To the design office,

We build hopper gates for quarries and feed mills. Each gate is opened by a single-acting air cylinder. We need a hand lever valve, three-way and two-position, to work it: the operator holds the lever over to send air, and on letting go the valve must shut off the supply and vent the cylinder by itself. We take 5,000 a year.

All three connections are 1/2-14 NPT to ASME B1.20.1. Supply comes from below, the cylinder line leaves upwards, and the exhaust must take a silencer. Our bracket is a flat vertical plate with two M8 tapped holes, 27 mm apart horizontally and 60 mm apart in height. Keep the valve under 200 mm long and 2.5 kg, and the knob within 150 mm of the plate wherever it swings.

Supply is up to 12 bar, and we proof test at 1.5 times that. The hoses have a 10 mm bore, so no passage should be under 80 mm². The lever should need no more than 50 N and a quarter turn. People also lean on it: 120 N at either end of its travel must do no harm. It is worked some hundreds of times a shift, in dust and splashes, from -10 to 70 °C.

Fitters must be able to choose the lever's direction on site, and change the seals without undoing the pipework. We also need somewhere to tie a lock-out tag.

We can pay about 90 euros each. We expect a normal valve maker's works behind it: machining, grinding, presswork, welding and assembly in house, with foundries, forges, moulders, extruders, platers and parts stockists outside.

Regards,
Purchasing, gate division

## Design

The valve has two states. At rest the outlet is open to exhaust and the supply is shut; with the lever held over, supply feeds the outlet and the exhaust is shut. I rate the pressure parts at 13.8 bar (200 psi), which leaves some margin over 12 bar. For people leaning on the lever I take 150 N instead of 120 N.

**Seals that holes can cross**

A double-faced poppet between two seats is short and tight, but a slow hand can hold it halfway, with supply blowing straight to exhaust. A hollow-stemmed poppet cures that and needs special seat seals. A sliding plunger in standard O-rings has no net pressure force and can be stripped from the ends, so I choose that.

An ordinary waisted spool takes its support away from a ring as the waist passes, and supply pressure can then blow the ring out of its groove. I therefore keep the plunger at one diameter, 18.8 mm, and lead the air through it. It has two blind chambers. In each, a row of small holes crosses one ring, and a row of 6 mm feed holes stays on one side of it.

Twelve holes of 3.3 mm give 12 × 8.55 = 103 mm², of which the gland's lip covers about 2 mm² at the ends of travel. Six holes of 4.7 mm would give the same area, but they are wider than the ring's 3.53 mm cord and would add about 3 mm of stroke. With the small holes the stroke is 11.3 mm. I estimate that the squeezed ring touches over 1.2 mm. With the rings centred in their glands, the exhaust then closes at 5.45 mm and the supply opens at 5.85 mm. But a 4.8 mm gland lets a ring shift by more than that 0.4 mm, so freedom from blow-through isn't shown. It must be tested before release, above all on a slow return, and the rows of small holes set farther apart if air escapes.

Cutting close-tolerance ring grooves deep inside the body would be awkward, and so would changing the rings. Instead, a middle spacer and two identical retainers carry them in one 30 mm through bore. Each plunger ring has a closed gland 25.1 mm in diameter: (25.1 − 18.8)/2 = 3.15 mm of depth, or 11 % squeeze. Thinner rings seal the sleeves to the bore. Supply pressure pushes the sleeves apart with 1.38 × π/4 × (30² − 18.8²) = 590 N, and they pass this metal to metal to the end caps.

**From knob to plunger**

A lever hinged in a fork swings in one fixed direction, and its link is open to dust. I use a vertical crank shaft inside the end cap, with the lever clamped on its stem at any angle. A 4 mm pin at 10.6 mm radius works in a cross slot in the plunger's nose, and 11.3 mm of stroke takes 65 degrees.

The return spring has to beat the drag of four rings, which I estimate at 89 N at 13.8 bar, still to be tested. I choose 2.7 mm wire at 7.55 N/mm, 53 mm free. At rest it is 35 mm long and gives 18 × 7.55 = 136 N, 1.5 times the drag. At full stroke it gives 221 N and is still 4.8 mm from solid.

The knob stands 79 mm from the shaft. At most it needs (221 + 89) × 10.6/79 = 42 N, or about 44 N with bearing friction. The reach limit would allow a lever of about 100 mm, but I don't need it.

The lever's stops must not load the drive pin or the plunger. A 6 mm pin in the cap's floor meets the ends of an arc slot under the crank's drum, at 8 mm radius. With 150 N against the rest stop, where the spring adds about 140 N, it takes 150 × 79/8 + 140 = 1,620 N, or 57 MPa in shear. One long cap screw passes through a gap in the drum and keeps the shaft from lifting out, so no extra retainer is needed.

**A body that fits the bracket**

With the ports 27 mm apart along the bore, each bracket bolt lies opposite a port boss, where a spot face and a spanner have room.

Milled from a plain block 102 × 72 × 46 mm, the body alone would weigh about 2 kg, and the caps and inner parts would take the valve past 2.5 kg. It would also turn a lot of brass into chips. A sand casting has the right shape, but its pores can leak. At 5,000 a year a hot forging pays for its dies, so body and caps are forged in CW617N, with draft, round corners and at least 1 mm of stock on the joint, pad and port faces. The thinnest wall at a gallery is 2 mm, beside a cap screw's hole. Even a ring that thin all round would see only 1.38 × 16.5/2 = 11 MPa.

Sleeves, plunger, tail plug, spring seat and crank shaft are turned from free-cutting brass. The plunger is then ground, polished and nickel plated, because it rubs on rubber hundreds of times a shift. Only its nose is alloy steel, where the hardened pin slides. The lever rod is tempered alloy steel. Its clamp block is sawn from an aluminium extrusion, so one profile saves most of the milling. O-rings, dowels, short screws and the knob are bought in standard sizes; the long screws, with their plain shanks, are made to order.

**Putting it together**

The ringed middle spacer goes into the bore, then a retainer from each end. On the bench the stop pin is pressed into the lever cap, the crank goes in, the plunger's nose enters the drum's gap, and the drive pin is pressed through the slot. This head slides into the body, tail first, over a 20 degree lead-in. Spring seat, spring and spring cap follow. The cap's long screws catch their threads while the spring pushes with only about 45 N. Clamp block, rod and knob come last.

**Against the brief**

- Ports and bracket: met. There are three 1/2-14 NPT ports, outlet up, supply and exhaust down, and two 8.7 mm holes at 27 by 60 mm. The exhaust's thread takes a silencer, with 24 mm from its axis to the plate.
- Length: met, 171.5 mm over the screw heads, with the lever set back over the body; missed if a fitter points it straight out from the end, where the knob makes it about 242 mm. A lever 43 mm shorter would cure that but need 310 × 10.6/36 = 91 N, so before release I need the buyer's answer whether the 200 mm counts a lever set that way. Mass: met, 1.95 kg.
- Knob reach: met, 124 mm from the plate at full swing, and 125 mm at most however the lever is set.
- Passages: met, about 101 mm² at the narrowest row, at both ends of travel. Actual flow is to be tested.
- 12 bar and 18 bar proof: wall stress is low; proof and leakage are to be tested.
- Lever effort: 44 N by estimate, to be tested. Swing: met, 65 degrees.
- 120 N at either stop: to be tested. The weak spot is the rod's tapped cross hole, which I estimate at 0.88 of yield with 150 N against the rest stop.
- Shut-off and venting on release: missed until a buffer is added, then to be tested, above all after a long hold, when rings stick. Nothing cushions the return, and the model printed after this text still has no buffer. I estimate that a lever let fly from full stroke slips its clamp by about 2 degrees and yields the edge of the rod's cross hole, though the valve still returns. Until repeated free release is proved, the lever must be led back by hand, which falls short of what the brief asks. Before release, a buffer must be added that catches the crank ahead of the rest stop, takes up to (221 + 136)/2 × 0.0113 = 2 J and then yields to the 136 − 89 = 47 N that the spring has left over the drag, or the plunger stops short and narrows the exhaust. It may cost room in the lever cap, and the lever must then fly back many times without harm.
- Duty, dust and temperature: dust and splashes missed until a seal and a filter are added, then all to be tested. Nitrile rings and grease suit the range, but the crank's journal has only grease against dust, and the spring cap's vent is an open hole. The design can't be released like that: the journal needs a dust seal at the top of the lever cap and the vent a filter, and neither is in the model yet.
- Lever direction: met with one screw, except where the lever would strike the outlet boss, its pipe or the bracket.
- Seals changed in the pipework: met; the sleeves push out through the ends.
- Lock-out tag: met by a 5.3 mm hole in a lug on the lever cap.
- Price: not costed; quotes and works times must be summed against the 90 euros before the dies are ordered. The forgings, the shared retainer, the standard rings and the sawn block serve it.

design.py (build123d, millimetres) builds the pieces and their assembly, and ends with product, the parts list, where each made piece names the folder of its shop programs. Its other words: bodies: what moves as one, the first standing still; joins: how the copies of a body hold; joints: a tree, each at 0 in the pose drawn; stops: copies that meet at the end of a range; loops: pins that close a linkage; springs: their two ends; order: each copy with the way it comes from, and how far; show: about six seconds of the product at work; stands: false if it is held, hung or bolted down; mounted: what a wall, door or bench holds; along: threaded on before the wire is fixed; yearly: how many are made in a year; spec: the ratings, loads, sizes and flows of such a product; tolerances: datums, sizes and fits that matter, by piece.

FILE: design.py
"""Hand lever air valve: three ports, two positions, normally closed, spring return."""
from math import acos, cos, degrees, radians, sin, tan

from build123d import *


# Body: the bore runs along x, the outlet is on top, inlet (+x) and exhaust (-x) are underneath
BODY_L, BODY_H, BARREL_D, BARREL_L = 101.6, 72, 44.5, 95.5
SQUARE, SCREW_PITCH, RIB_L = 37.5, 29, 23
END, AXIS_Z, CORNER_R = BODY_L / 2, BODY_H / 2, (SQUARE - SCREW_PITCH) / 2
BOSS_D, PORT_PITCH = 29.5, 27
PAD_Y, PAD_T, GUSSET_Y, GUSSET_R, WEB_X = -24, 3.8, -6, 7.5, 10
VALLEY_Z, POCKET_DEPTH, POCKET_R, POCKET_RIM = 19, 5, 2.6, 3
WEB_ANGLE = 8  # of the web from exhaust boss to pad
MOUNT_D, MOUNTS = 8.7, [(0, -30), (PORT_PITCH, 30)]  # x, z; for 5/16 inch or M8 bolts
MOUNT_SEAT, MOUNT_T = 17, 3.2  # spot faces for M8 washers on the back of the pad
NPT_D, NPT_PITCH, NPT_DEPTH, NPT_TAPER = 21.22, 1.814, 15.4, 1 / 16  # 1/2-14 NPT, ASME B1.20.1, at the port's face
NPT_HEIGHT = 1.25  # the most that the lathe cuts, and what the standard tap drill leaves at hand-tight depth
PORT_DEPTH, PORT_CHAMFER = 22, 0.7  # the port ends in its gallery
DRAFT, CAP_DRAFT, STOCK, BLEND = 2.5, 2, 1, 2  # of the forgings

# Screws: No. 10-32 UNF, slotted fillister head, ASME B18.6.3
SCREW_D, THREAD_PITCH = 4.83, 0.794
HEAD_D, HEAD_H, HEAD_DOME, DRIVE_W, DRIVE_DEPTH, SPOT_D = 7.8, 4.1, 1, 1.3, 1.8, 9
LONG_SCREW, SHORT_SCREW = 41.3, 15.9  # 1-5/8 and 5/8 inch
CLEAR_D, TAP_DRILL, TAP_DEPTH, DRILL_DEPTH = 5.3, 4.05, 13.5, 16

# Seal stack: the middle spacer stands between two retainers, metal to metal, in one through bore. Each rides
# on sleeve rings, and holds the plunger's O-rings in grooves of its own
RING_ID, RING_CORD, GLAND_D, GLAND_W = 18.64, 3.53, 25.1, 4.8  # AS568-210, squeezed 11 %, greased
SEAL_ID, SEAL_CORD, GROOVE_D, GROOVE_W = 26.7, 1.78, 27.3, 2.4  # sleeve rings: AS568-023, squeezed 24 %
BORE_D, RING_PITCH, SEAL_AT = 30, 23, 12.5  # SEAL_AT: from a port to its sleeve ring
GALLERY_D, GALLERY_W, LEAD_L, LEAD_H = 33, 18, 1.7, 0.6  # 20 degree lead-ins for the rings
WAIST_D, WAIST_L, WINDOW_D, WINDOWS = 25.5, 16, 9.5, 4
SLEEVE_D, WAIST_ID, SPACER_L, STACK_PLAY = BORE_D - 0.06, 23.5, 30, 0.3
LIP_ID, LIP_W, GUIDE_D, GUIDE_L = 18.95, 0.5, 18.9, 13
COLLAR_D, COLLAR_SEAT, COLLAR_T, COLLAR_DEPTH, WELL_DEPTH = 33, 33.3, 2, 2.4, 9
RINGS = [k * RING_PITCH for k in (-1.5, -0.5, 0.5, 1.5)]
SEALS = [-PORT_PITCH - SEAL_AT, -SEAL_AT, SEAL_AT, PORT_PITCH + SEAL_AT]
RETAINER_L, LIP_AT = END - (SPACER_L + STACK_PLAY) / 2, (RING_PITCH - GLAND_W) / 2 - LIP_W

# Spring cap and return spring, which reaches into the well of the retainer
CAP_L, CAP_BAND, BAND_DRAFT, CROSS_H, CROSS_W = 29.2, 5, 8, 3.5, 16
VENT_D, VENT_AT = 1.8, 1.8
CUP_D, CUP_DEPTH, CUP_R, FORGED_CUP = 28, 28, 0.5, 22
SEAT_D, SEAT_T, SPIGOT_D, SEAT_L, SEAT_BORE, SEAT_HOLE = 27, 1.5, 21.2, 6, 19, 10
SEAT_X = WELL_DEPTH - END - 0.5  # clear of the retainer, so that the spring holds the crank on its stop
SPRING_WIRE, SPRING_COILS, SPRING_FREE = 2.7, 5, 53  # music wire: 136 N at rest, 221 N at full stroke
SPRING_L = END + CUP_DEPTH + SEAT_X - SEAT_T

# Lever cap; the shaft's place is measured from the middle of its joint face
SHAFT_AT, HOUSING_R, FLANGE_T = (15, 8.8), 17.5, 8
FAR_SEAT = SHAFT_AT[0] + HOUSING_R
LUG_AT, LUG_R, LUG_SLOPE = (SHAFT_AT[0], 25.6), 4.8, 50
JOURNAL_D, FLOOR_Z = 25.4, -10.5
MOUTH_D, MOUTH_DEPTH, NOSE_HOLE = 20, 3, 12  # room for the plunger

# Crank shaft: its greased drum is crank and bearing in one. The drive pin is pressed into a reamed seat
# under the notch of the rim, and crosses a slot in the plunger's nose
SHAFT_D, SHAFT_TOP, PIN_D, CRANK_R, CRANK_ANGLE, NOTCH_W = 9.5, 35, 4, 10.6, -52, 4.5
STROKE, PIN_L, PIN_LIFT, NOTCH_H, PIN_MOUTH = 11.3, 32, 0.2, 3, 3  # the seat opens to the rim by PIN_MOUTH
SHOULDER_D, ROOT_R, PRESS = 13, 0.8, 0.02  # the block's seat on the stem; the pins' interference
KNURL_L = 9  # straight knurl where the block grips the stem, drawn plain at its skimmed crests
DRUM_D, STEM_D = JOURNAL_D - 0.12, SHAFT_D - 0.03
SHAFT_X, SHAFT_Y = END + SHAFT_AT[0], SHAFT_AT[1]
PIN_X, PIN_Y = SHAFT_X + CRANK_R * cos(radians(CRANK_ANGLE)), SHAFT_Y + CRANK_R * sin(radians(CRANK_ANGLE))
SWING = CRANK_ANGLE + degrees(acos((PIN_X - STROKE - SHAFT_X) / CRANK_R))
# Vee gaps in the drum (height, width, side): for the nose, and for the screw that keeps the shaft in.
# Their flanks meet in an arc about the shaft's axis, so that they clear both through the whole swing
GAPS, GAP_FLANK = [(0, 12, -1), (SCREW_PITCH / 2, 5.5, 1)], 2.8
# Both stops of the lever: a pin in the journal's floor meets the ends of an arc slot under the drum
STOP_D, STOP_L, STOP_R, STOP_ANGLE, ARC_W, ARC_DEPTH = 6, 12, 8, 190, 6.2, 5
STOP_AT = Vector(SHAFT_AT) + Vector(STOP_R, 0).rotate(Axis.Z, STOP_ANGLE)

# Plunger, in the body's x at rest: one diameter, so that it always backs the O-rings. Air passes under a ring
# through one of two chambers, from a row of feed holes to a row of small holes that cross the ring
LAND_D, LAND_END, WEB_T = 18.8, 51, 20
ROWS = [(12.75, 3.3, 12), (23.15, 6, 6)]  # from the middle of the web, diameter, count
PLUG_D, PLUG_PITCH, PLUG_L, PLUG_TAP, NECK_D, NECK_W = 16, 1.5, 10, 12.5, 13.7, 3  # M16 x 1.5 and its relief
PLUG_HEAD, PLUG_T, PLUG_SLOT, NOSE_D, NOSE_X, SLOT_L, SLOT_W = 17.5, 1.5, 2, 11, 71.3, 8.2, 4.1
TAIL_X = SEAT_X + SEAT_T - SEAT_L + PLUG_T
CHAMBERS = [(x, side, abs(x - STROKE / 2) - WEB_T / 2) for x, side in ((TAIL_X, -1), (LAND_END, 1))]  # mouth, side, depth
NOSE_DEPTH = NOSE_X + NOSE_HOLE / 2 - END

# Lever; the block's x runs along the rod
LEVER_ANGLE, BLOCK_W, BLOCK_T, BLOCK_L = 162, 20, 13, 16
SLIT_W, SLIT_ANGLE, PINCH_X, PINCH_SEAT, PINCH_HOLE = 1.6, -22, 10, -7.5, 5.1
PINCH = Plane((PINCH_X, PINCH_SEAT, 0), z_dir=(0, -1, 0))
ROD_D, ROD_Y, ROD_END = 8, 3.8, 66.5
SOCKET_D, ROD_START = 8.05, 5.6  # the rod stands on the socket's floor
STUD_D, STUD_PITCH, STUD_L, RELIEF_D, RELIEF_W = 6, 1, 10, 4.6, 2  # M6
KNOB_D, KNOB_RISE = 27, 12.4
INSERT_DEPTH = 12  # thread of the knob's moulded-in insert
LEVER_Z = AXIS_Z + SHAFT_TOP - BLOCK_T / 2
BREAK, SEAL_BREAK = 0.4, 0.2  # chamfers on cut edges

LOW, HIGH = [(Align.CENTER, Align.CENTER, z) for z in (Align.MIN, Align.MAX)]
SCREWS = [(a * SCREW_PITCH / 2, b * SCREW_PITCH / 2) for a in (-1, 1) for b in (-1, 1)]
PORTS = [(0, 1), (-PORT_PITCH, -1), (PORT_PITCH, -1)]  # x, side: outlet, exhaust, inlet


def corners(x0, y0, x1, y1):
    return [(x0, y0), (x1, y0), (x1, y1), (x0, y1)]


def near(sketch, x, y):
    return sketch.vertices().sort_by_distance((x, y, 0))[0]


def both_ways(half):
    return half + [(r, -z) for r, z in half[::-1]]


def turned(profile):
    """A solid of revolution about z from (radius, z) points."""
    with BuildPart() as part:
        with BuildSketch(Plane.XZ):
            Polygon(*profile, align=None)
        revolve(axis=Axis.Z)
    return part.part


def tapped(d, depth, drill, drill_depth, mouth):
    """The room of a chamfered, tapped blind hole under z = 0, with a 140 degree point."""
    return turned([(0, 0), (d / 2 + mouth, 0), (d / 2, -mouth), (d / 2, -depth), (drill / 2, -depth),
                   (drill / 2, -drill_depth), (0, -drill_depth - drill / 2 * tan(radians(20)))])


def square_section():
    """The section of the body's ends, drafted both ways from the parting."""
    top, lean = SQUARE / 2, tan(radians(CAP_DRAFT))
    side, ridge = top - CORNER_R * lean, top + SCREW_PITCH / 2 * lean
    with BuildSketch() as section:
        Polygon((ridge, 0), (side, top), (-side, top), (-ridge, 0), (-side, -top), (side, -top), align=None)
        fillet(section.vertices().filter_by(lambda v: abs(v.Y) > 1), CORNER_R)
    return section.sketch


def drafted(plan, height, angle, edge=1.4):
    """The plan at z = height, with a rounded edge, widening by the draft angle toward the parting at z = 0."""
    level = Plane.XY.offset(height)
    with BuildPart() as part:
        with BuildSketch(level):
            add(plan)
        extrude(amount=-height)
        draft(part.faces().filter_by(Axis.Z, reverse=True), level, angle if height > 0 else -angle)
        fillet(part.faces().sort_by(Axis.Z)[-1 if height > 0 else 0].edges(), edge)
    return part.part


def body_half(plan, side):
    """The bosses and walls on one side of the parting, blended into a core that lies just inside the barrel."""
    walls = drafted(plan, side * (AXIS_Z + STOCK), DRAFT)
    with BuildPart() as half:
        with BuildSketch():
            Rectangle(BARREL_L - 2 * BLEND, BARREL_D / 2 - 0.05, align=(Align.CENTER, Align.MIN))
        revolve(axis=Axis((0, 0, 0), (side, 0, 0)), revolution_arc=180)
        with BuildSketch():  # floor between barrel and pad
            Polygon(*corners(PAD_T - BOSS_D / 2 - BLEND, PAD_Y, PORT_PITCH + BOSS_D / 2, 0), align=None)
        extrude(amount=side * VALLEY_Z)
        fillet(half.edges().sort_by_distance((WEB_X, -WEB_X, side * VALLEY_Z))[0], 3 * BLEND)
        base = half.part
        add(walls)
        fillet([e for e in new_edges(base, walls, combined=half.part) if abs(e.center().Z) > 0.01], BLEND)
    return half.part


def body_forging():
    """Parted at z = 0, with stock on the ends, the pad and the port faces."""
    r, over = BOSS_D / 2, AXIS_Z + STOCK + 0.1
    left, right, front, back = -r, PORT_PITCH + r, PAD_Y - STOCK, PAD_Y + PAD_T
    with BuildSketch() as upper:  # outlet boss, web, pad and gusset
        Circle(r)
        Polygon(*corners(left, front, WEB_X, 0), align=None)
        Polygon(*corners(left, front, right, back), align=None)
        Polygon(*corners(right - PAD_T, front, right, GUSSET_Y), align=None)
        fillet(near(upper, right - PAD_T, back), 7)
        fillet([near(upper, WEB_X, back), near(upper, WEB_X, -WEB_X)], 4.5)
        fillet([near(upper, right, GUSSET_Y), near(upper, right - PAD_T, GUSSET_Y)], 1.5)
    with BuildSketch() as lower:  # exhaust boss; the inlet boss and its web
        with GridLocations(2 * PORT_PITCH, 0, 2, 1):
            Circle(r)
        Polygon(*corners(left, front, right, back), align=None)
        web = [Vector(r, y).rotate(Axis.Z, WEB_ANGLE) - Vector(PORT_PITCH, 0) for y in (PAD_Y, 0)]
        Polygon((left, 0), (left, front), *web, align=None)
        Polygon(*corners(PORT_PITCH - r, front, right, 0), align=None)
        fillet([near(lower, left, -r / 2), near(lower, web[0].X, back), near(lower, PORT_PITCH - r, back)], 4)
    with BuildPart() as end:  # square end, whose corners stand out of the barrel as screw ribs
        with BuildSketch(Plane.YZ.offset(END - RIB_L)):
            add(square_section())
        extrude(amount=RIB_L + 3 * STOCK)
        fillet(end.faces().sort_by(Axis.X)[0].edges(), 4)
        for side in (1, -1):
            split(bisect_by=Plane((END + 2 * STOCK, 0, 0), z_dir=(-1, 0, side * tan(radians(DRAFT)))))
    with BuildPart() as pocket:  # between the outlet boss and the pad
        with BuildSketch(Plane.XY.offset(AXIS_Z - POCKET_DEPTH)):
            Polygon(*corners(left + PAD_T, back, r + 2 * BLEND, -r / 2), align=None)
            Circle(r, mode=Mode.SUBTRACT)
            offset(amount=-POCKET_R)
            offset(amount=POCKET_R - 0.4)
        extrude(amount=POCKET_DEPTH + 2 * STOCK)
        draft(pocket.faces().filter_by(Axis.Z, reverse=True), Plane.XY.offset(AXIS_Z - POCKET_DEPTH), -DRAFT)
        fillet(pocket.faces().sort_by(Axis.Z)[0].edges(), 1.8)
        with Locations((0, 0, over)):  # its rounded rim
            Box(BODY_L, BODY_L, 2 * STOCK, align=LOW)
        fillet(pocket.edges(Select.NEW), POCKET_RIM)
    with BuildPart() as shoulder:  # rounds the gusset's free corner
        with BuildSketch():
            Rectangle(2 * PAD_T, 2 * GUSSET_R, align=(Align.CENTER, Align.MIN))
            RectangleRounded(PAD_T + STOCK, 2 * GUSSET_R, BLEND, mode=Mode.SUBTRACT)
        revolve(axis=Axis.X, revolution_arc=90)
    shoulder_at = Pos(right - PAD_T / 2, GUSSET_Y + 0.5 - GUSSET_R, over - GUSSET_R)
    with BuildPart() as forging:
        with BuildSketch() as barrel:
            Polygon((-END, 0), (END, 0), (BARREL_L / 2, BARREL_D / 2), (-BARREL_L / 2, BARREL_D / 2), align=None)
            fillet(barrel.vertices().group_by(Axis.Y)[-1], 2.5)
        revolve(axis=Axis.X)
        add([end.part, end.part.mirror(Plane.YZ)])
        fillet(forging.edges(Select.NEW), BLEND)
        add([body_half(upper.sketch, 1), body_half(lower.sketch, -1)])
        add([pocket.part, shoulder_at * shoulder.part], mode=Mode.SUBTRACT)
    return forging.part


def bore_mouth():
    """Radius and depth of each end of the bore: collar seat and lead-in."""
    return [(COLLAR_SEAT / 2, 0), (COLLAR_SEAT / 2, -COLLAR_DEPTH), (BORE_D / 2 + LEAD_H, -COLLAR_DEPTH), (BORE_D / 2, -COLLAR_DEPTH - LEAD_L)]


def npt(depth, height=0):
    """Radius and z on a port's taper, at a height over the thread's root."""
    return (NPT_D - depth * NPT_TAPER) / 2 - height, -depth


def make_body():
    bore = [(r, side * (END + z)) for side in (1, -1) for r, z in bore_mouth()[::side]]
    gallery = [(0, GALLERY_W / 2 + LEAD_L), (BORE_D / 2, GALLERY_W / 2 + LEAD_L), (BORE_D / 2 + LEAD_H, GALLERY_W / 2), (GALLERY_D / 2, GALLERY_W / 2)]
    port = [(0, 0), npt(0, -PORT_CHAMFER), npt(PORT_CHAMFER), npt(NPT_DEPTH), npt(NPT_DEPTH, NPT_HEIGHT), npt(PORT_DEPTH, NPT_HEIGHT), (0, -PORT_DEPTH)]
    with BuildPart() as body:
        add(body_forging())
        Box(BODY_L, -2 * PAD_Y, BODY_H, mode=Mode.INTERSECT)  # faced ends, pad and port faces
        add(Plane.YZ * turned([(0, END), *bore, (0, -END)]), mode=Mode.SUBTRACT)
        with Locations(*[Plane.YZ.offset(x) for x, side in PORTS]):
            add(turned(both_ways(gallery)), mode=Mode.SUBTRACT)
        with Locations(*[Plane((x, 0, side * AXIS_Z), z_dir=(0, 0, side)) for x, side in PORTS]):
            add(turned(port), mode=Mode.SUBTRACT)
        with Locations(*[Plane((side * END, y, z), z_dir=(side, 0, 0)) for side in (1, -1) for y, z in SCREWS]):
            add(tapped(SCREW_D, TAP_DEPTH, TAP_DRILL, DRILL_DEPTH, BREAK / 2), mode=Mode.SUBTRACT)
        with Locations(*[Plane((x, PAD_Y + MOUNT_T + PAD_T, z), z_dir=(0, 1, 0)) for x, z in MOUNTS]):
            Cylinder(MOUNT_SEAT / 2, PAD_T, align=HIGH, mode=Mode.SUBTRACT)
            Cylinder(MOUNT_D / 2, 2 * PAD_T, align=HIGH, mode=Mode.SUBTRACT)
    return body.part


def spring_cap_forging():
    """Parted near the closed end; the mouth (z = 0) looks up, with stock on it and in the cup."""
    mouth = CAP_L - CAP_BAND + STOCK
    widest = SQUARE + 2 * (CAP_L - CAP_BAND) * tan(radians(CAP_DRAFT))
    with BuildSketch() as parting:
        RectangleRounded(widest, widest, (widest - SCREW_PITCH) / 2)
    with BuildSketch() as cross:
        Rectangle(SQUARE - 1.5, SQUARE - 1.5)
        with GridLocations(SQUARE, SQUARE, 2, 2):
            RectangleRounded(SQUARE - CROSS_W, SQUARE - CROSS_W, 8, mode=Mode.SUBTRACT)
        fillet(cross.vertices().filter_by(lambda v: max(abs(v.X), abs(v.Y)) > SQUARE / 2 - 1), 1.8)
    with BuildSketch() as cup:
        Circle(CUP_D / 2 - 3 * STOCK)
    with BuildPart() as forging:
        extrude(parting.sketch, amount=mouth, taper=CAP_DRAFT)
        add(extrude(parting.sketch, amount=CAP_BAND, taper=BAND_DRAFT, mode=Mode.PRIVATE).mirror())
        fillet(forging.faces().sort_by(Axis.Z)[0].edges(), 0.5)
        add(Pos(0, 0, -CAP_BAND) * drafted(cross.sketch, -CROSS_H, BAND_DRAFT))
        add(Pos(0, 0, mouth) * drafted(cup.sketch, -FORGED_CUP, 2 * DRAFT, 4), mode=Mode.SUBTRACT)
    return Pos(0, 0, CAP_BAND - CAP_L) * forging.part


def make_spring_cap():
    with BuildPart() as cap:
        add(spring_cap_forging())
        split(bisect_by=Plane.XY, keep=Keep.BOTTOM)
        Hole(CUP_D / 2, CUP_DEPTH)
        fillet(cap.faces().sort_by_distance((0, 0, -CUP_DEPTH))[0].edges(), CUP_R)
        with Locations(*SCREWS):
            Hole(CLEAR_D / 2)
        with BuildSketch(Plane.XZ), Locations((0, -VENT_AT)):
            Circle(VENT_D / 2)
        extrude(amount=SQUARE, mode=Mode.SUBTRACT)
    return cap.part


def lever_cap_forging():
    """Parted at z = 0, with stock on the joint face (x = 0); the screw seats are spot-faced out of the draft."""
    top, near_wall = SQUARE / 2, SHAFT_AT[1] - HOUSING_R
    with BuildSketch() as housing:
        with Locations(SHAFT_AT):
            Circle(HOUSING_R)
        with Locations(LUG_AT):
            Circle(LUG_R)
            Rectangle(SQUARE, 2 * LUG_R, rotation=LUG_SLOPE, align=(Align.MAX, Align.CENTER))
        Polygon(*corners(0, near_wall, *SHAFT_AT), align=None)
        split(bisect_by=Plane.YZ)
        fillet(near(housing, LUG_AT[0] + LUG_R, LUG_AT[1]), 1)
    with BuildSketch() as seats:  # flange for the near screws, long boss for the far ones
        Polygon(*corners(-STOCK, -SQUARE, FLANGE_T, SQUARE), align=None)
        Polygon(*corners(0, SHAFT_AT[1], FAR_SEAT, SQUARE), align=None)
        Polygon(*corners(0, near_wall + 0.2, *SHAFT_AT), align=None)
        fillet(near(seats, FLANGE_T, near_wall), BLEND + STOCK)
    with BuildPart() as forging:
        add(drafted(seats.sketch, top, CAP_DRAFT, 1.1))
        with BuildSketch(Plane.YZ):
            add(square_section())
        extrude(amount=SQUARE, both=True, mode=Mode.INTERSECT)
        add(drafted(housing.sketch, top, CAP_DRAFT, 1.2))
        mirror(about=Plane.XY)
    return forging.part


def make_lever_cap():
    with BuildPart() as cap:
        add(lever_cap_forging())
        split(bisect_by=Plane.YZ)
        with Locations((*SHAFT_AT, FLOOR_Z)):
            Cylinder(JOURNAL_D / 2, SQUARE, align=LOW, mode=Mode.SUBTRACT)
        with Locations(LUG_AT):
            Hole(CLEAR_D / 2)
        with Locations(STOP_AT):
            Hole((STOP_D - PRESS) / 2)
        with Locations(Plane.YZ):
            Cylinder(MOUTH_D / 2, MOUTH_DEPTH, align=LOW, mode=Mode.SUBTRACT)
            Cylinder(NOSE_HOLE / 2, NOSE_DEPTH - NOSE_HOLE / 2, align=LOW, mode=Mode.SUBTRACT)
            with Locations((0, 0, NOSE_DEPTH - NOSE_HOLE / 2)):
                Sphere(NOSE_HOLE / 2, mode=Mode.SUBTRACT)
            with Locations(*SCREWS):
                Hole(CLEAR_D / 2)
            with Locations(*[(y, z, FAR_SEAT if y > 0 else FLANGE_T) for y, z in SCREWS]):
                Cylinder(SPOT_D / 2, SQUARE, align=LOW, mode=Mode.SUBTRACT)
    return cap.part


def plunger_profile():
    """Radius and x from the tail's lead-in to the nose end."""
    r = LAND_D / 2
    return [(r - LEAD_H, TAIL_X), (r, TAIL_X + LEAD_L), (r, LAND_END - SEAL_BREAK), (r - SEAL_BREAK, LAND_END)]


def make_plunger():  # the holes' edges are tumbled and polished round; drawn sharp
    with BuildPart() as plunger:
        add(turned([(0, TAIL_X), *plunger_profile(), (0, LAND_END)]))
        for x, side, depth in CHAMBERS:
            with Locations(Plane((0, 0, x), z_dir=(0, 0, side))):
                add(tapped(PLUG_D, PLUG_TAP, PLUG_D - PLUG_PITCH, depth, SEAL_BREAK), mode=Mode.SUBTRACT)
            for at, d, count in ROWS:
                with Locations((0, 0, STROKE / 2 + side * at)), PolarLocations(LAND_D / 2, count):
                    Cylinder(d / 2, 2 * d, rotation=(0, 90, 0), mode=Mode.SUBTRACT)
    return plunger.part


def plug():
    """Head and thread that close a chamber of the plunger."""
    r, neck, head = PLUG_D / 2, NECK_D / 2, PLUG_HEAD / 2
    return turned([(0, -PLUG_L), (neck, -PLUG_L), (r, r - neck - PLUG_L), (r, -NECK_W), (neck, -NECK_W), (neck, 0), (head, 0), (head, PLUG_T), (0, PLUG_T)])


def make_tail_plug():
    with BuildPart() as tail:
        add(plug())
        with BuildSketch(Plane.XY.offset(PLUG_T)):
            SlotOverall(NECK_D - PLUG_SLOT, PLUG_SLOT)
        extrude(amount=-PLUG_SLOT, mode=Mode.SUBTRACT)
    return tail.part


def make_plunger_nose():
    with BuildPart() as nose:
        Cylinder(NOSE_D / 2, NOSE_X - LAND_END, align=LOW)
        with Locations((0, 0, NOSE_X - LAND_END)):
            Sphere(NOSE_D / 2)
        add(plug())
        with BuildSketch(Plane.YZ), Locations((0, PIN_X - LAND_END)):
            SlotOverall(SLOT_L, SLOT_W)
        extrude(amount=NOSE_D, both=True, mode=Mode.SUBTRACT)
    return nose.part


def sleeve(profile, windows_at, rings_at, seals_at):
    """A turned sleeve with its windows, the O-rings' glands inside and the sleeve rings' grooves outside."""
    with BuildPart() as part:
        with BuildSketch(Plane.XZ):
            Polygon(*profile, align=None)
            with Locations(*[(0, z) for z in rings_at]):
                Rectangle(GLAND_D, GLAND_W, mode=Mode.SUBTRACT)
            with Locations(*[(BORE_D / 2, z) for z in seals_at]):
                Rectangle(BORE_D - GROOVE_D, GROOVE_W, mode=Mode.SUBTRACT)
        revolve(axis=Axis.Z)
        with Locations((0, 0, windows_at)), PolarLocations(WAIST_D / 2, WINDOWS):
            Cylinder(WINDOW_D / 2, WINDOW_D, rotation=(0, 90, 0), mode=Mode.SUBTRACT)
    return part.part


def make_middle_spacer():  # alike at both ends
    end, waist, r = SPACER_L / 2, WAIST_L / 2, SLEEVE_D / 2
    half = [(WAIST_D / 2, waist), (r, waist), (r, end - SEAL_BREAK), (r - SEAL_BREAK, end), (LIP_ID / 2, end),
            (LIP_ID / 2, LIP_AT), (WAIST_ID / 2, waist)]
    return sleeve(both_ways(half), 0, RINGS[1:3], SEALS[1:3])


def retainer_profile():
    """Radius and z of the outside and of the bore, each from the inner end to the collar."""
    step, guide = END - RING_PITCH - WAIST_L / 2, WELL_DEPTH + GUIDE_L
    outside = [(WAIST_D / 2, RETAINER_L), (WAIST_D / 2, step), (SLEEVE_D / 2 - SEAL_BREAK, step), (SLEEVE_D / 2, step - SEAL_BREAK),
               (SLEEVE_D / 2, COLLAR_T), (COLLAR_D / 2, COLLAR_T), (COLLAR_D / 2, 0)]
    bore = [(WAIST_ID / 2, RETAINER_L), (WAIST_ID / 2, guide), (GUIDE_D / 2 + SEAL_BREAK, guide), (GUIDE_D / 2, guide - SEAL_BREAK),
            (GUIDE_D / 2, WELL_DEPTH + SEAL_BREAK), (GUIDE_D / 2 + SEAL_BREAK, WELL_DEPTH), (CUP_D / 2, WELL_DEPTH), (CUP_D / 2, 0)]
    return outside, bore


def make_retainer():
    outside, bore = retainer_profile()
    return sleeve(bore + outside[::-1], END - RING_PITCH, [END - RINGS[-1]], [END - SEALS[-1]])


def make_spring_seat():  # a hat over the plunger's tail
    with BuildPart() as seat:
        Cylinder(SEAT_D / 2, SEAT_T, align=LOW)
        Cylinder(SPIGOT_D / 2, SEAT_L, align=LOW)
        chamfer(seat.edges().sort_by(Axis.Z)[-1], BREAK)
        Cylinder(SEAT_BORE / 2, SEAT_L - SEAT_T, align=LOW, mode=Mode.SUBTRACT)
        Hole(SEAT_HOLE / 2)
    return seat.part


def make_spring():  # a coil with closed and ground ends, drawn as the tube that it fills
    with BuildPart() as spring:
        Cylinder(SEAT_D / 2, SPRING_L, align=LOW)
        Hole(SEAT_D / 2 - SPRING_WIRE)
    return spring.part


def gap_flanks(side, distance=GAP_FLANK):
    """The apex of a vee gap and the ways of its flanks: one lies along the bore at rest, the other at full swing."""
    apex = Vector(0, side * distance / cos(radians(SWING / 2))).rotate(Axis.Z, SWING / 2 - CRANK_ANGLE)
    return apex, Vector(side, 0).rotate(Axis.Z, -CRANK_ANGLE), Vector(-side, 0).rotate(Axis.Z, SWING - CRANK_ANGLE)


def arc_ends():
    """Angles on the drum of the centres of the arc slot's ends."""
    spare = degrees((ARC_W - STOP_D) / 2 / STOP_R)
    return STOP_ANGLE - CRANK_ANGLE + spare, STOP_ANGLE - CRANK_ANGLE + SWING - spare


def make_crank_shaft():
    first, last = arc_ends()
    with BuildPart() as shaft:
        with Locations((0, 0, FLOOR_Z)):
            Cylinder(DRUM_D / 2, SQUARE / 2 - FLOOR_Z, align=LOW)
            chamfer(shaft.edges().filter_by(GeomType.CIRCLE), BREAK)
            Cylinder(SHOULDER_D / 2, SHAFT_TOP - BLOCK_T - FLOOR_Z, align=LOW)
            Cylinder(STEM_D / 2, SHAFT_TOP - FLOOR_Z, align=LOW)
        for d, z in ((SHOULDER_D, SQUARE / 2), (STEM_D, SHAFT_TOP - BLOCK_T)):
            fillet(shaft.edges().sort_by_distance((-d / 2, 0, z))[0], ROOT_R)
        chamfer(shaft.edges().sort_by(Axis.Z)[-1], BREAK)
        for z, width, side in GAPS:
            apex, a, b = gap_flanks(side)
            out = apex.normalized()
            with BuildSketch(Plane.XY.offset(z)) as gap:
                Polygon(apex, *[apex + way * JOURNAL_D for way in (a, a + out, b + out, b)], align=None)
                fillet(near(gap, apex.X, apex.Y), GAP_FLANK)
            extrude(amount=width / 2, both=True, mode=Mode.SUBTRACT)
        with BuildSketch(), Locations((CRANK_R, 0)):
            Circle((PIN_D - PRESS) / 2)
            Rectangle(PIN_D, PIN_MOUTH, align=(Align.MIN, Align.CENTER))
        extrude(amount=SQUARE, both=True, mode=Mode.SUBTRACT)
        with BuildSketch(Plane.YZ.offset(CRANK_R)), Locations((0, SQUARE / 2)):
            RectangleRounded(NOTCH_W, 2 * NOTCH_H, PIN_MOUTH / 2)
        extrude(amount=PIN_D, mode=Mode.SUBTRACT)
        with BuildSketch(Plane.XY.offset(FLOOR_Z)):
            SlotArc(Edge.make_circle(STOP_R, start_angle=first, end_angle=last), ARC_W)
        extrude(amount=ARC_DEPTH, mode=Mode.SUBTRACT)
    return shaft.part


def make_clamp_block():
    with BuildPart() as block:
        with BuildSketch():
            Circle(BLOCK_W / 2)
            Rectangle(BLOCK_L, BLOCK_W, align=(Align.MIN, Align.CENTER))
            Circle(SHAFT_D / 2, mode=Mode.SUBTRACT)
        extrude(amount=BLOCK_T / 2, both=True)
        for end, size in ((-1, BREAK), (0, ROOT_R)):
            chamfer(block.faces().sort_by(Axis.Z)[end].inner_wires()[0].edges(), size)
        Box(2 * BLOCK_L, SLIT_W, BLOCK_T, rotation=(0, 0, SLIT_ANGLE), align=(Align.MIN, Align.CENTER, Align.CENTER), mode=Mode.SUBTRACT)
        with Locations(Plane((ROD_START, ROD_Y, 0), z_dir=(1, 0, 0))):
            Cylinder(SOCKET_D / 2, BLOCK_L, align=LOW, mode=Mode.SUBTRACT)
        with Locations(PINCH):
            Hole(PINCH_HOLE / 2)
            Cylinder(SOCKET_D / 2, BLOCK_W, align=LOW, mode=Mode.SUBTRACT)
    return block.part


def make_lever_rod():
    stud, tip = STUD_D / 2, ROD_END + STUD_L
    with BuildPart() as rod:
        add(Plane.YZ * turned([(0, ROD_START), (ROD_D / 2 - BREAK, ROD_START), (ROD_D / 2, ROD_START + BREAK), (ROD_D / 2, ROD_END),
                               (RELIEF_D / 2, ROD_END), (RELIEF_D / 2, ROD_END + RELIEF_W), (stud, ROD_END + RELIEF_W),
                               (stud, tip - stud + RELIEF_D / 2), (RELIEF_D / 2, tip), (0, tip)]))
        with Locations(PINCH):
            Hole(SCREW_D / 2)  # tapped: the rod is the pinch screw's nut
    return rod.part


def make_knob():  # ball and brass insert drawn as one
    with BuildPart() as knob:
        with Locations((0, 0, KNOB_RISE)):
            Sphere(KNOB_D / 2)
            Cylinder(KNOB_D / 2 + 0.05, 0.3)  # mould seam
        split(bisect_by=Plane.XY)
        Cylinder(STUD_D / 2, INSERT_DEPTH, align=LOW, mode=Mode.SUBTRACT)
    return knob.part


def make_dowel(d, length, crown):
    with BuildPart() as pin:
        Cylinder(d / 2, length, align=LOW)
        chamfer(pin.edges().sort_by(Axis.Z)[0], BREAK)
        fillet(pin.edges().sort_by(Axis.Z)[-1], crown)
    return pin.part


def make_o_ring(bore, cord):  # drawn as sold, not squeezed
    with BuildPart() as ring:
        Torus((bore + cord) / 2, cord / 2)
    return ring.part


def make_screw(length):
    r, side = SCREW_D / 2, HEAD_H - HEAD_DOME
    with BuildPart() as screw:
        with BuildSketch(Plane.XZ):
            with BuildLine():
                Polyline((0, HEAD_H), (0, -length), (r - BREAK, -length), (r, BREAK - length), (r, 0), (HEAD_D / 2, 0), (HEAD_D / 2, side))
                TangentArc((0, HEAD_H), (HEAD_D / 2, side), tangent=(1, 0))
            make_face()
        revolve(axis=Axis.Z)
        with Locations((0, 0, HEAD_H)):
            Box(2 * HEAD_D, DRIVE_W, 2 * DRIVE_DEPTH, mode=Mode.SUBTRACT)
    return screw.part


def along_x(x, way, y=0, z=0):
    """A place on or beside the bore's axis, with the piece's z along +x or -x."""
    return Location((x, y, AXIS_Z + z), (0, 90 * way, 0))


if __name__ == "__main__":
    retainer, ring, sleeve_ring = make_retainer(), make_o_ring(RING_ID, RING_CORD), make_o_ring(SEAL_ID, SEAL_CORD)
    long_screw, short_screw = make_screw(LONG_SCREW), make_screw(SHORT_SCREW)
    lever = Location((SHAFT_X, SHAFT_Y, LEVER_Z), (0, 0, LEVER_ANGLE))
    assembly = Compound(children=[
        Location((0, 0, AXIS_Z)) * make_body(),  # Body-1
        along_x(0, 1) * make_middle_spacer(),  # Middle spacer-1
        *[along_x(x, 1) * ring for x in RINGS],  # O-ring
        *[along_x(x, 1) * sleeve_ring for x in SEALS],  # Sleeve O-ring
        *[along_x(side * END, -side) * retainer for side in (-1, 1)],  # Retainer
        along_x(0, 1) * make_plunger(),  # Plunger-1
        along_x(TAIL_X, -1) * make_tail_plug(),  # Tail plug-1
        along_x(LAND_END, 1) * make_plunger_nose(),  # Plunger nose-1
        along_x(SEAT_X, -1) * make_spring_seat(),  # Spring seat-1
        along_x(SEAT_X - SEAT_T, -1) * make_spring(),  # Spring-1
        along_x(-END, 1) * make_spring_cap(),  # Spring cap-1
        Location((END, 0, AXIS_Z)) * make_lever_cap(),  # Lever cap-1
        *[along_x(-END - CAP_L, -1, y, z) * long_screw for y, z in SCREWS],  # Long screw
        *[along_x(END + FAR_SEAT, 1, y, z) * long_screw for y, z in SCREWS if y > 0],  # Long screw
        *[along_x(END + FLANGE_T, 1, y, z) * short_screw for y, z in SCREWS if y < 0],  # Short screw
        Location((SHAFT_X, SHAFT_Y, AXIS_Z), (0, 0, CRANK_ANGLE)) * make_crank_shaft(),  # Crank shaft-1
        Location((PIN_X, PIN_Y, AXIS_Z + FLOOR_Z + PIN_LIFT)) * make_dowel(PIN_D, PIN_L, 1),  # Drive pin-1
        Location(STOP_AT + (END, 0, AXIS_Z - SQUARE / 2)) * make_dowel(STOP_D, STOP_L, BREAK),  # Stop pin-1
        lever * make_clamp_block(),  # Clamp block-1
        lever * Location((0, ROD_Y, 0)) * make_lever_rod(),  # Lever rod-1
        lever * PINCH.location * short_screw,  # Short screw-3
        lever * Location((ROD_END, ROD_Y, 0), (0, 90, 0)) * make_knob(),  # Knob-1
    ])


def thread(d, pitch, start, end, male=False):
    return {"male": male, "d": d, "pitch": pitch, "from": start, "to": end}


def fillister(size, length):
    return {"bought": f"slotted fillister head screw No. 10-32 x {size}, ASME B18.6.3, with thread lock patch", "material": "steel",
            "finish": "zinc steel", "threads": [thread(SCREW_D, THREAD_PITCH, [0, 0, SHORT_SCREW - length], [0, 0, -length], True)]}


def dowel(d, length):
    return {"bought": f"hardened dowel pin {d} m6 x {length}, steel, ISO 8734", "material": "hardened steel, 60 HRC", "finish": "ground steel"}


def ringed(name, copy, numbers, side):
    """A sleeve is fitted with its rings on the bench."""
    rings = [{"put": [f"{kind}-{k}"], "from": side, "travel": 35} for kind in ("O-ring", "Sleeve O-ring") for k in numbers]
    return {"group": name, "steps": [{"put": [copy]}, *rings]}


FORGED = {"material": "brass CW617N", "finish": "#c47f3a paint"}
TURNED = {"material": "brass C360", "finish": "brass"}
STEEL = {"material": "alloy steel 42CrMo4", "finish": "zinc steel"}
PLUG_THREAD = thread(PLUG_D, PLUG_PITCH, [0, 0, -NECK_W], [0, 0, -PLUG_L], True)
ROD_WAY = [cos(radians(LEVER_ANGLE)), sin(radians(LEVER_ANGLE)), 0]
LEFT, RIGHT, UP = [-1, 0, 0], [1, 0, 0], [0, 0, 1]
OUTLET, EXHAUST, INLET = [[x, 0, AXIS_Z + side * (AXIS_Z - 5)] for x, side in PORTS]
WORKING_BAR, FLOW_BORE = 13.8, 11.3

product = {
    "name": "Hand lever three-way air valve, 1/2 NPT, spring return",
    "yearly": 5000,
    "pieces": {
        "Body": {"folder": "body", **FORGED, "inside": "brass"},
        "Spring cap": {"folder": "spring_cap", **FORGED},
        "Lever cap": {"folder": "lever_cap", **FORGED},
        "Plunger": {"folder": "plunger", **TURNED, "finish": "nickel",
                    "threads": [thread(PLUG_D, PLUG_PITCH, [0, 0, x], [0, 0, x - side * PLUG_TAP]) for x, side, depth in CHAMBERS]},
        "Tail plug": {"folder": "tail_plug", **TURNED, "threads": [PLUG_THREAD]},
        "Plunger nose": {"folder": "plunger_nose", **STEEL, "threads": [PLUG_THREAD]},
        "Middle spacer": {"folder": "middle_spacer", **TURNED},
        "Retainer": {"folder": "retainer", **TURNED},
        "Spring seat": {"folder": "spring_seat", **TURNED},
        "Crank shaft": {"folder": "crank_shaft", **TURNED},
        "Spring": {"folder": "spring", "material": "spring steel", "finish": "zinc steel"},
        "Clamp block": {"folder": "clamp_block", "material": "aluminium 6061-T6", "finish": "aluminium"},
        "Lever rod": {"folder": "lever_rod", **STEEL},
        "Knob": {"bought": "ball knob with brass insert 27 mm, M6 x 12 deep, red", "material": "phenolic plastic", "finish": "#b5122b plastic", "grams": 17,
                 "threads": [thread(STUD_D, STUD_PITCH, [0, 0, 0], [0, 0, INSERT_DEPTH])]},
        "Drive pin": dowel(PIN_D, PIN_L),
        "Stop pin": dowel(STOP_D, STOP_L),
        "O-ring": {"bought": f"ORING {RING_ID}x{RING_CORD}", "material": "rubber NBR"},
        "Sleeve O-ring": {"bought": f"ORING {SEAL_ID}x{SEAL_CORD}", "material": "rubber NBR"},
        "Long screw": fillister("1-5/8 in, plain shank, threaded 5/8 in", LONG_SCREW),
        "Short screw": fillister("5/8 in", SHORT_SCREW),
    },
    "bodies": {
        "housing": ["Body-1"],
        "lever": ["Crank shaft-1", "Drive pin-1", "Clamp block-1", "Short screw-3", "Lever rod-1", "Knob-1"],
        "plunger": ["Plunger-1", "Tail plug-1", "Plunger nose-1", "Spring seat-1"],  # the spring keeps the seat on the tail
    },
    "joins": [["Clamp block-1", "Crank shaft-1", "clamp"], ["Drive pin-1", "Crank shaft-1", "press"], ["Stop pin-1", "Lever cap-1", "press"],
              # Screwed home with thread locker, which also seals the plunger's chambers
              ["Tail plug-1", "Plunger-1", "glue"], ["Plunger nose-1", "Plunger-1", "glue"], ["Knob-1", "Lever rod-1", "glue"]],
    "joints": [
        {"name": "lever", "type": "hinge", "on": "housing", "moves": "lever", "at": [SHAFT_X, SHAFT_Y, AXIS_Z], "axis": [0, 0, -1], "range": [0, SWING]},
        {"name": "plunger", "type": "slide", "on": "housing", "moves": "plunger", "at": [0, 0, AXIS_Z], "axis": LEFT, "range": [0, STROKE]},
    ],
    "loops": [{"type": "slot", "between": ["plunger", "lever"], "at": [PIN_X, PIN_Y, AXIS_Z], "axis": UP, "along": [0, 1, 0]}],
    "stops": [{"joint": "lever", "at": angle, "between": ["Crank shaft-1", "Stop pin-1"]} for angle in (0, SWING)],
    "springs": [{"copy": "Spring-1", "from": ["plunger", [SEAT_X - SEAT_T, 0, AXIS_Z]], "to": ["housing", [-END - CUP_DEPTH, 0, AXIS_Z]]}],
    "order": [
        {"put": ["Body-1"]},
        ringed("middle", "Middle spacer-1", (2, 3), RIGHT), {"put": ["@middle"], "from": RIGHT, "travel": 70},
        ringed("exhaust end", "Retainer-1", (1,), RIGHT), {"put": ["@exhaust end"], "from": LEFT, "travel": 40},
        ringed("inlet end", "Retainer-2", (4,), LEFT), {"put": ["@inlet end"], "from": RIGHT, "travel": 40},
        {"group": "spool", "steps": [{"put": ["Plunger-1"]}, {"put": ["Tail plug-1"], "from": LEFT, "travel": 15},
                                     {"put": ["Plunger nose-1"], "from": RIGHT, "travel": 15}]},
        {"group": "head", "steps": [{"put": ["Lever cap-1"]}, {"put": ["Stop pin-1"], "from": UP, "travel": 40},
                                    {"put": ["Crank shaft-1"], "from": UP, "travel": 35}, {"put": ["@spool"], "from": LEFT, "travel": 30},
                                    {"put": ["Drive pin-1"], "from": UP, "travel": 50}]},
        {"put": ["@head"], "from": RIGHT, "travel": 100},
        {"put": ["Long screw-5", "Long screw-6", "Short screw-1", "Short screw-2"], "from": RIGHT, "travel": 50},
        *[{"put": [copy], "from": LEFT, "travel": 35} for copy in ("Spring seat-1", "Spring-1", "Spring cap-1")],
        {"put": [f"Long screw-{k}" for k in (1, 2, 3, 4)], "from": LEFT, "travel": 50},
        {"put": ["Clamp block-1"], "from": UP, "travel": 20},
        {"put": ["Lever rod-1"], "from": ROD_WAY, "travel": 20},
        {"put": ["Short screw-3"], "from": [ROD_WAY[1], -ROD_WAY[0], 0], "travel": 25},
        {"put": ["Knob-1"], "from": ROD_WAY, "travel": 20},
    ],
    "show": [{"move": {"lever": angle}, "seconds": seconds} for angle, seconds in [(SWING, 1.5), (SWING, 1), (0, 0.5)] * 2],
    "tolerances": {
        "Body": {"features": [{"at": [x, 0, 0], "size": "H8", "ra": 0.8} for x in SEALS]},
        "Plunger": {"features": [{"at": [LAND_D / 2, 0, 0], "size": "h7", "ra": 0.2}]},
        "Middle spacer": {"features": [{"at": [GLAND_D / 2, 0, z], "size": "H8", "ra": 0.8} for z in RINGS[1:3]]},
        "Retainer": {"features": [{"at": [GLAND_D / 2, 0, END - RINGS[-1]], "size": "H8", "ra": 0.8},
                                  {"at": [GUIDE_D / 2, 0, WELL_DEPTH + 2], "size": "H8", "ra": 0.8}]},
        "Lever cap": {"features": [{"at": [*SHAFT_AT, 0], "size": "H8", "ra": 0.8}]},
        "Crank shaft": {"features": [{"at": [-DRUM_D / 2, 0, 0], "size": "h7", "ra": 0.8}]},
    },
    "stands": False,
    "mounted": ["Body-1"],
    "spec": {
        "size": [172, 67, 78], "grams": 1950, "celsius": [-15, 93],
        "mates": [["Body-1", "1/2 NPT", [x, 0, AXIS_Z + side * AXIS_Z], [0, 0, side]] for x, side in PORTS],
        "work": [{"drive": "lever", "by": "hand", "out": "plunger", "travel": STROKE}],
        "loads": [{"in": "Body-1", "bar": WORKING_BAR}, {"joint": "lever", "newtons": 150}],  # a hand's full force; 44 N works the valve
        "flows": [{"of": "air", "bar": WORKING_BAR, "in": INLET, "out": OUTLET, "open": {"lever": SWING}, "shut": {"lever": 0}, "bore": FLOW_BORE},
                  {"of": "air", "bar": WORKING_BAR, "in": OUTLET, "out": EXHAUST, "open": {"lever": 0}, "shut": {"lever": SWING}, "bore": FLOW_BORE}],
    },
}
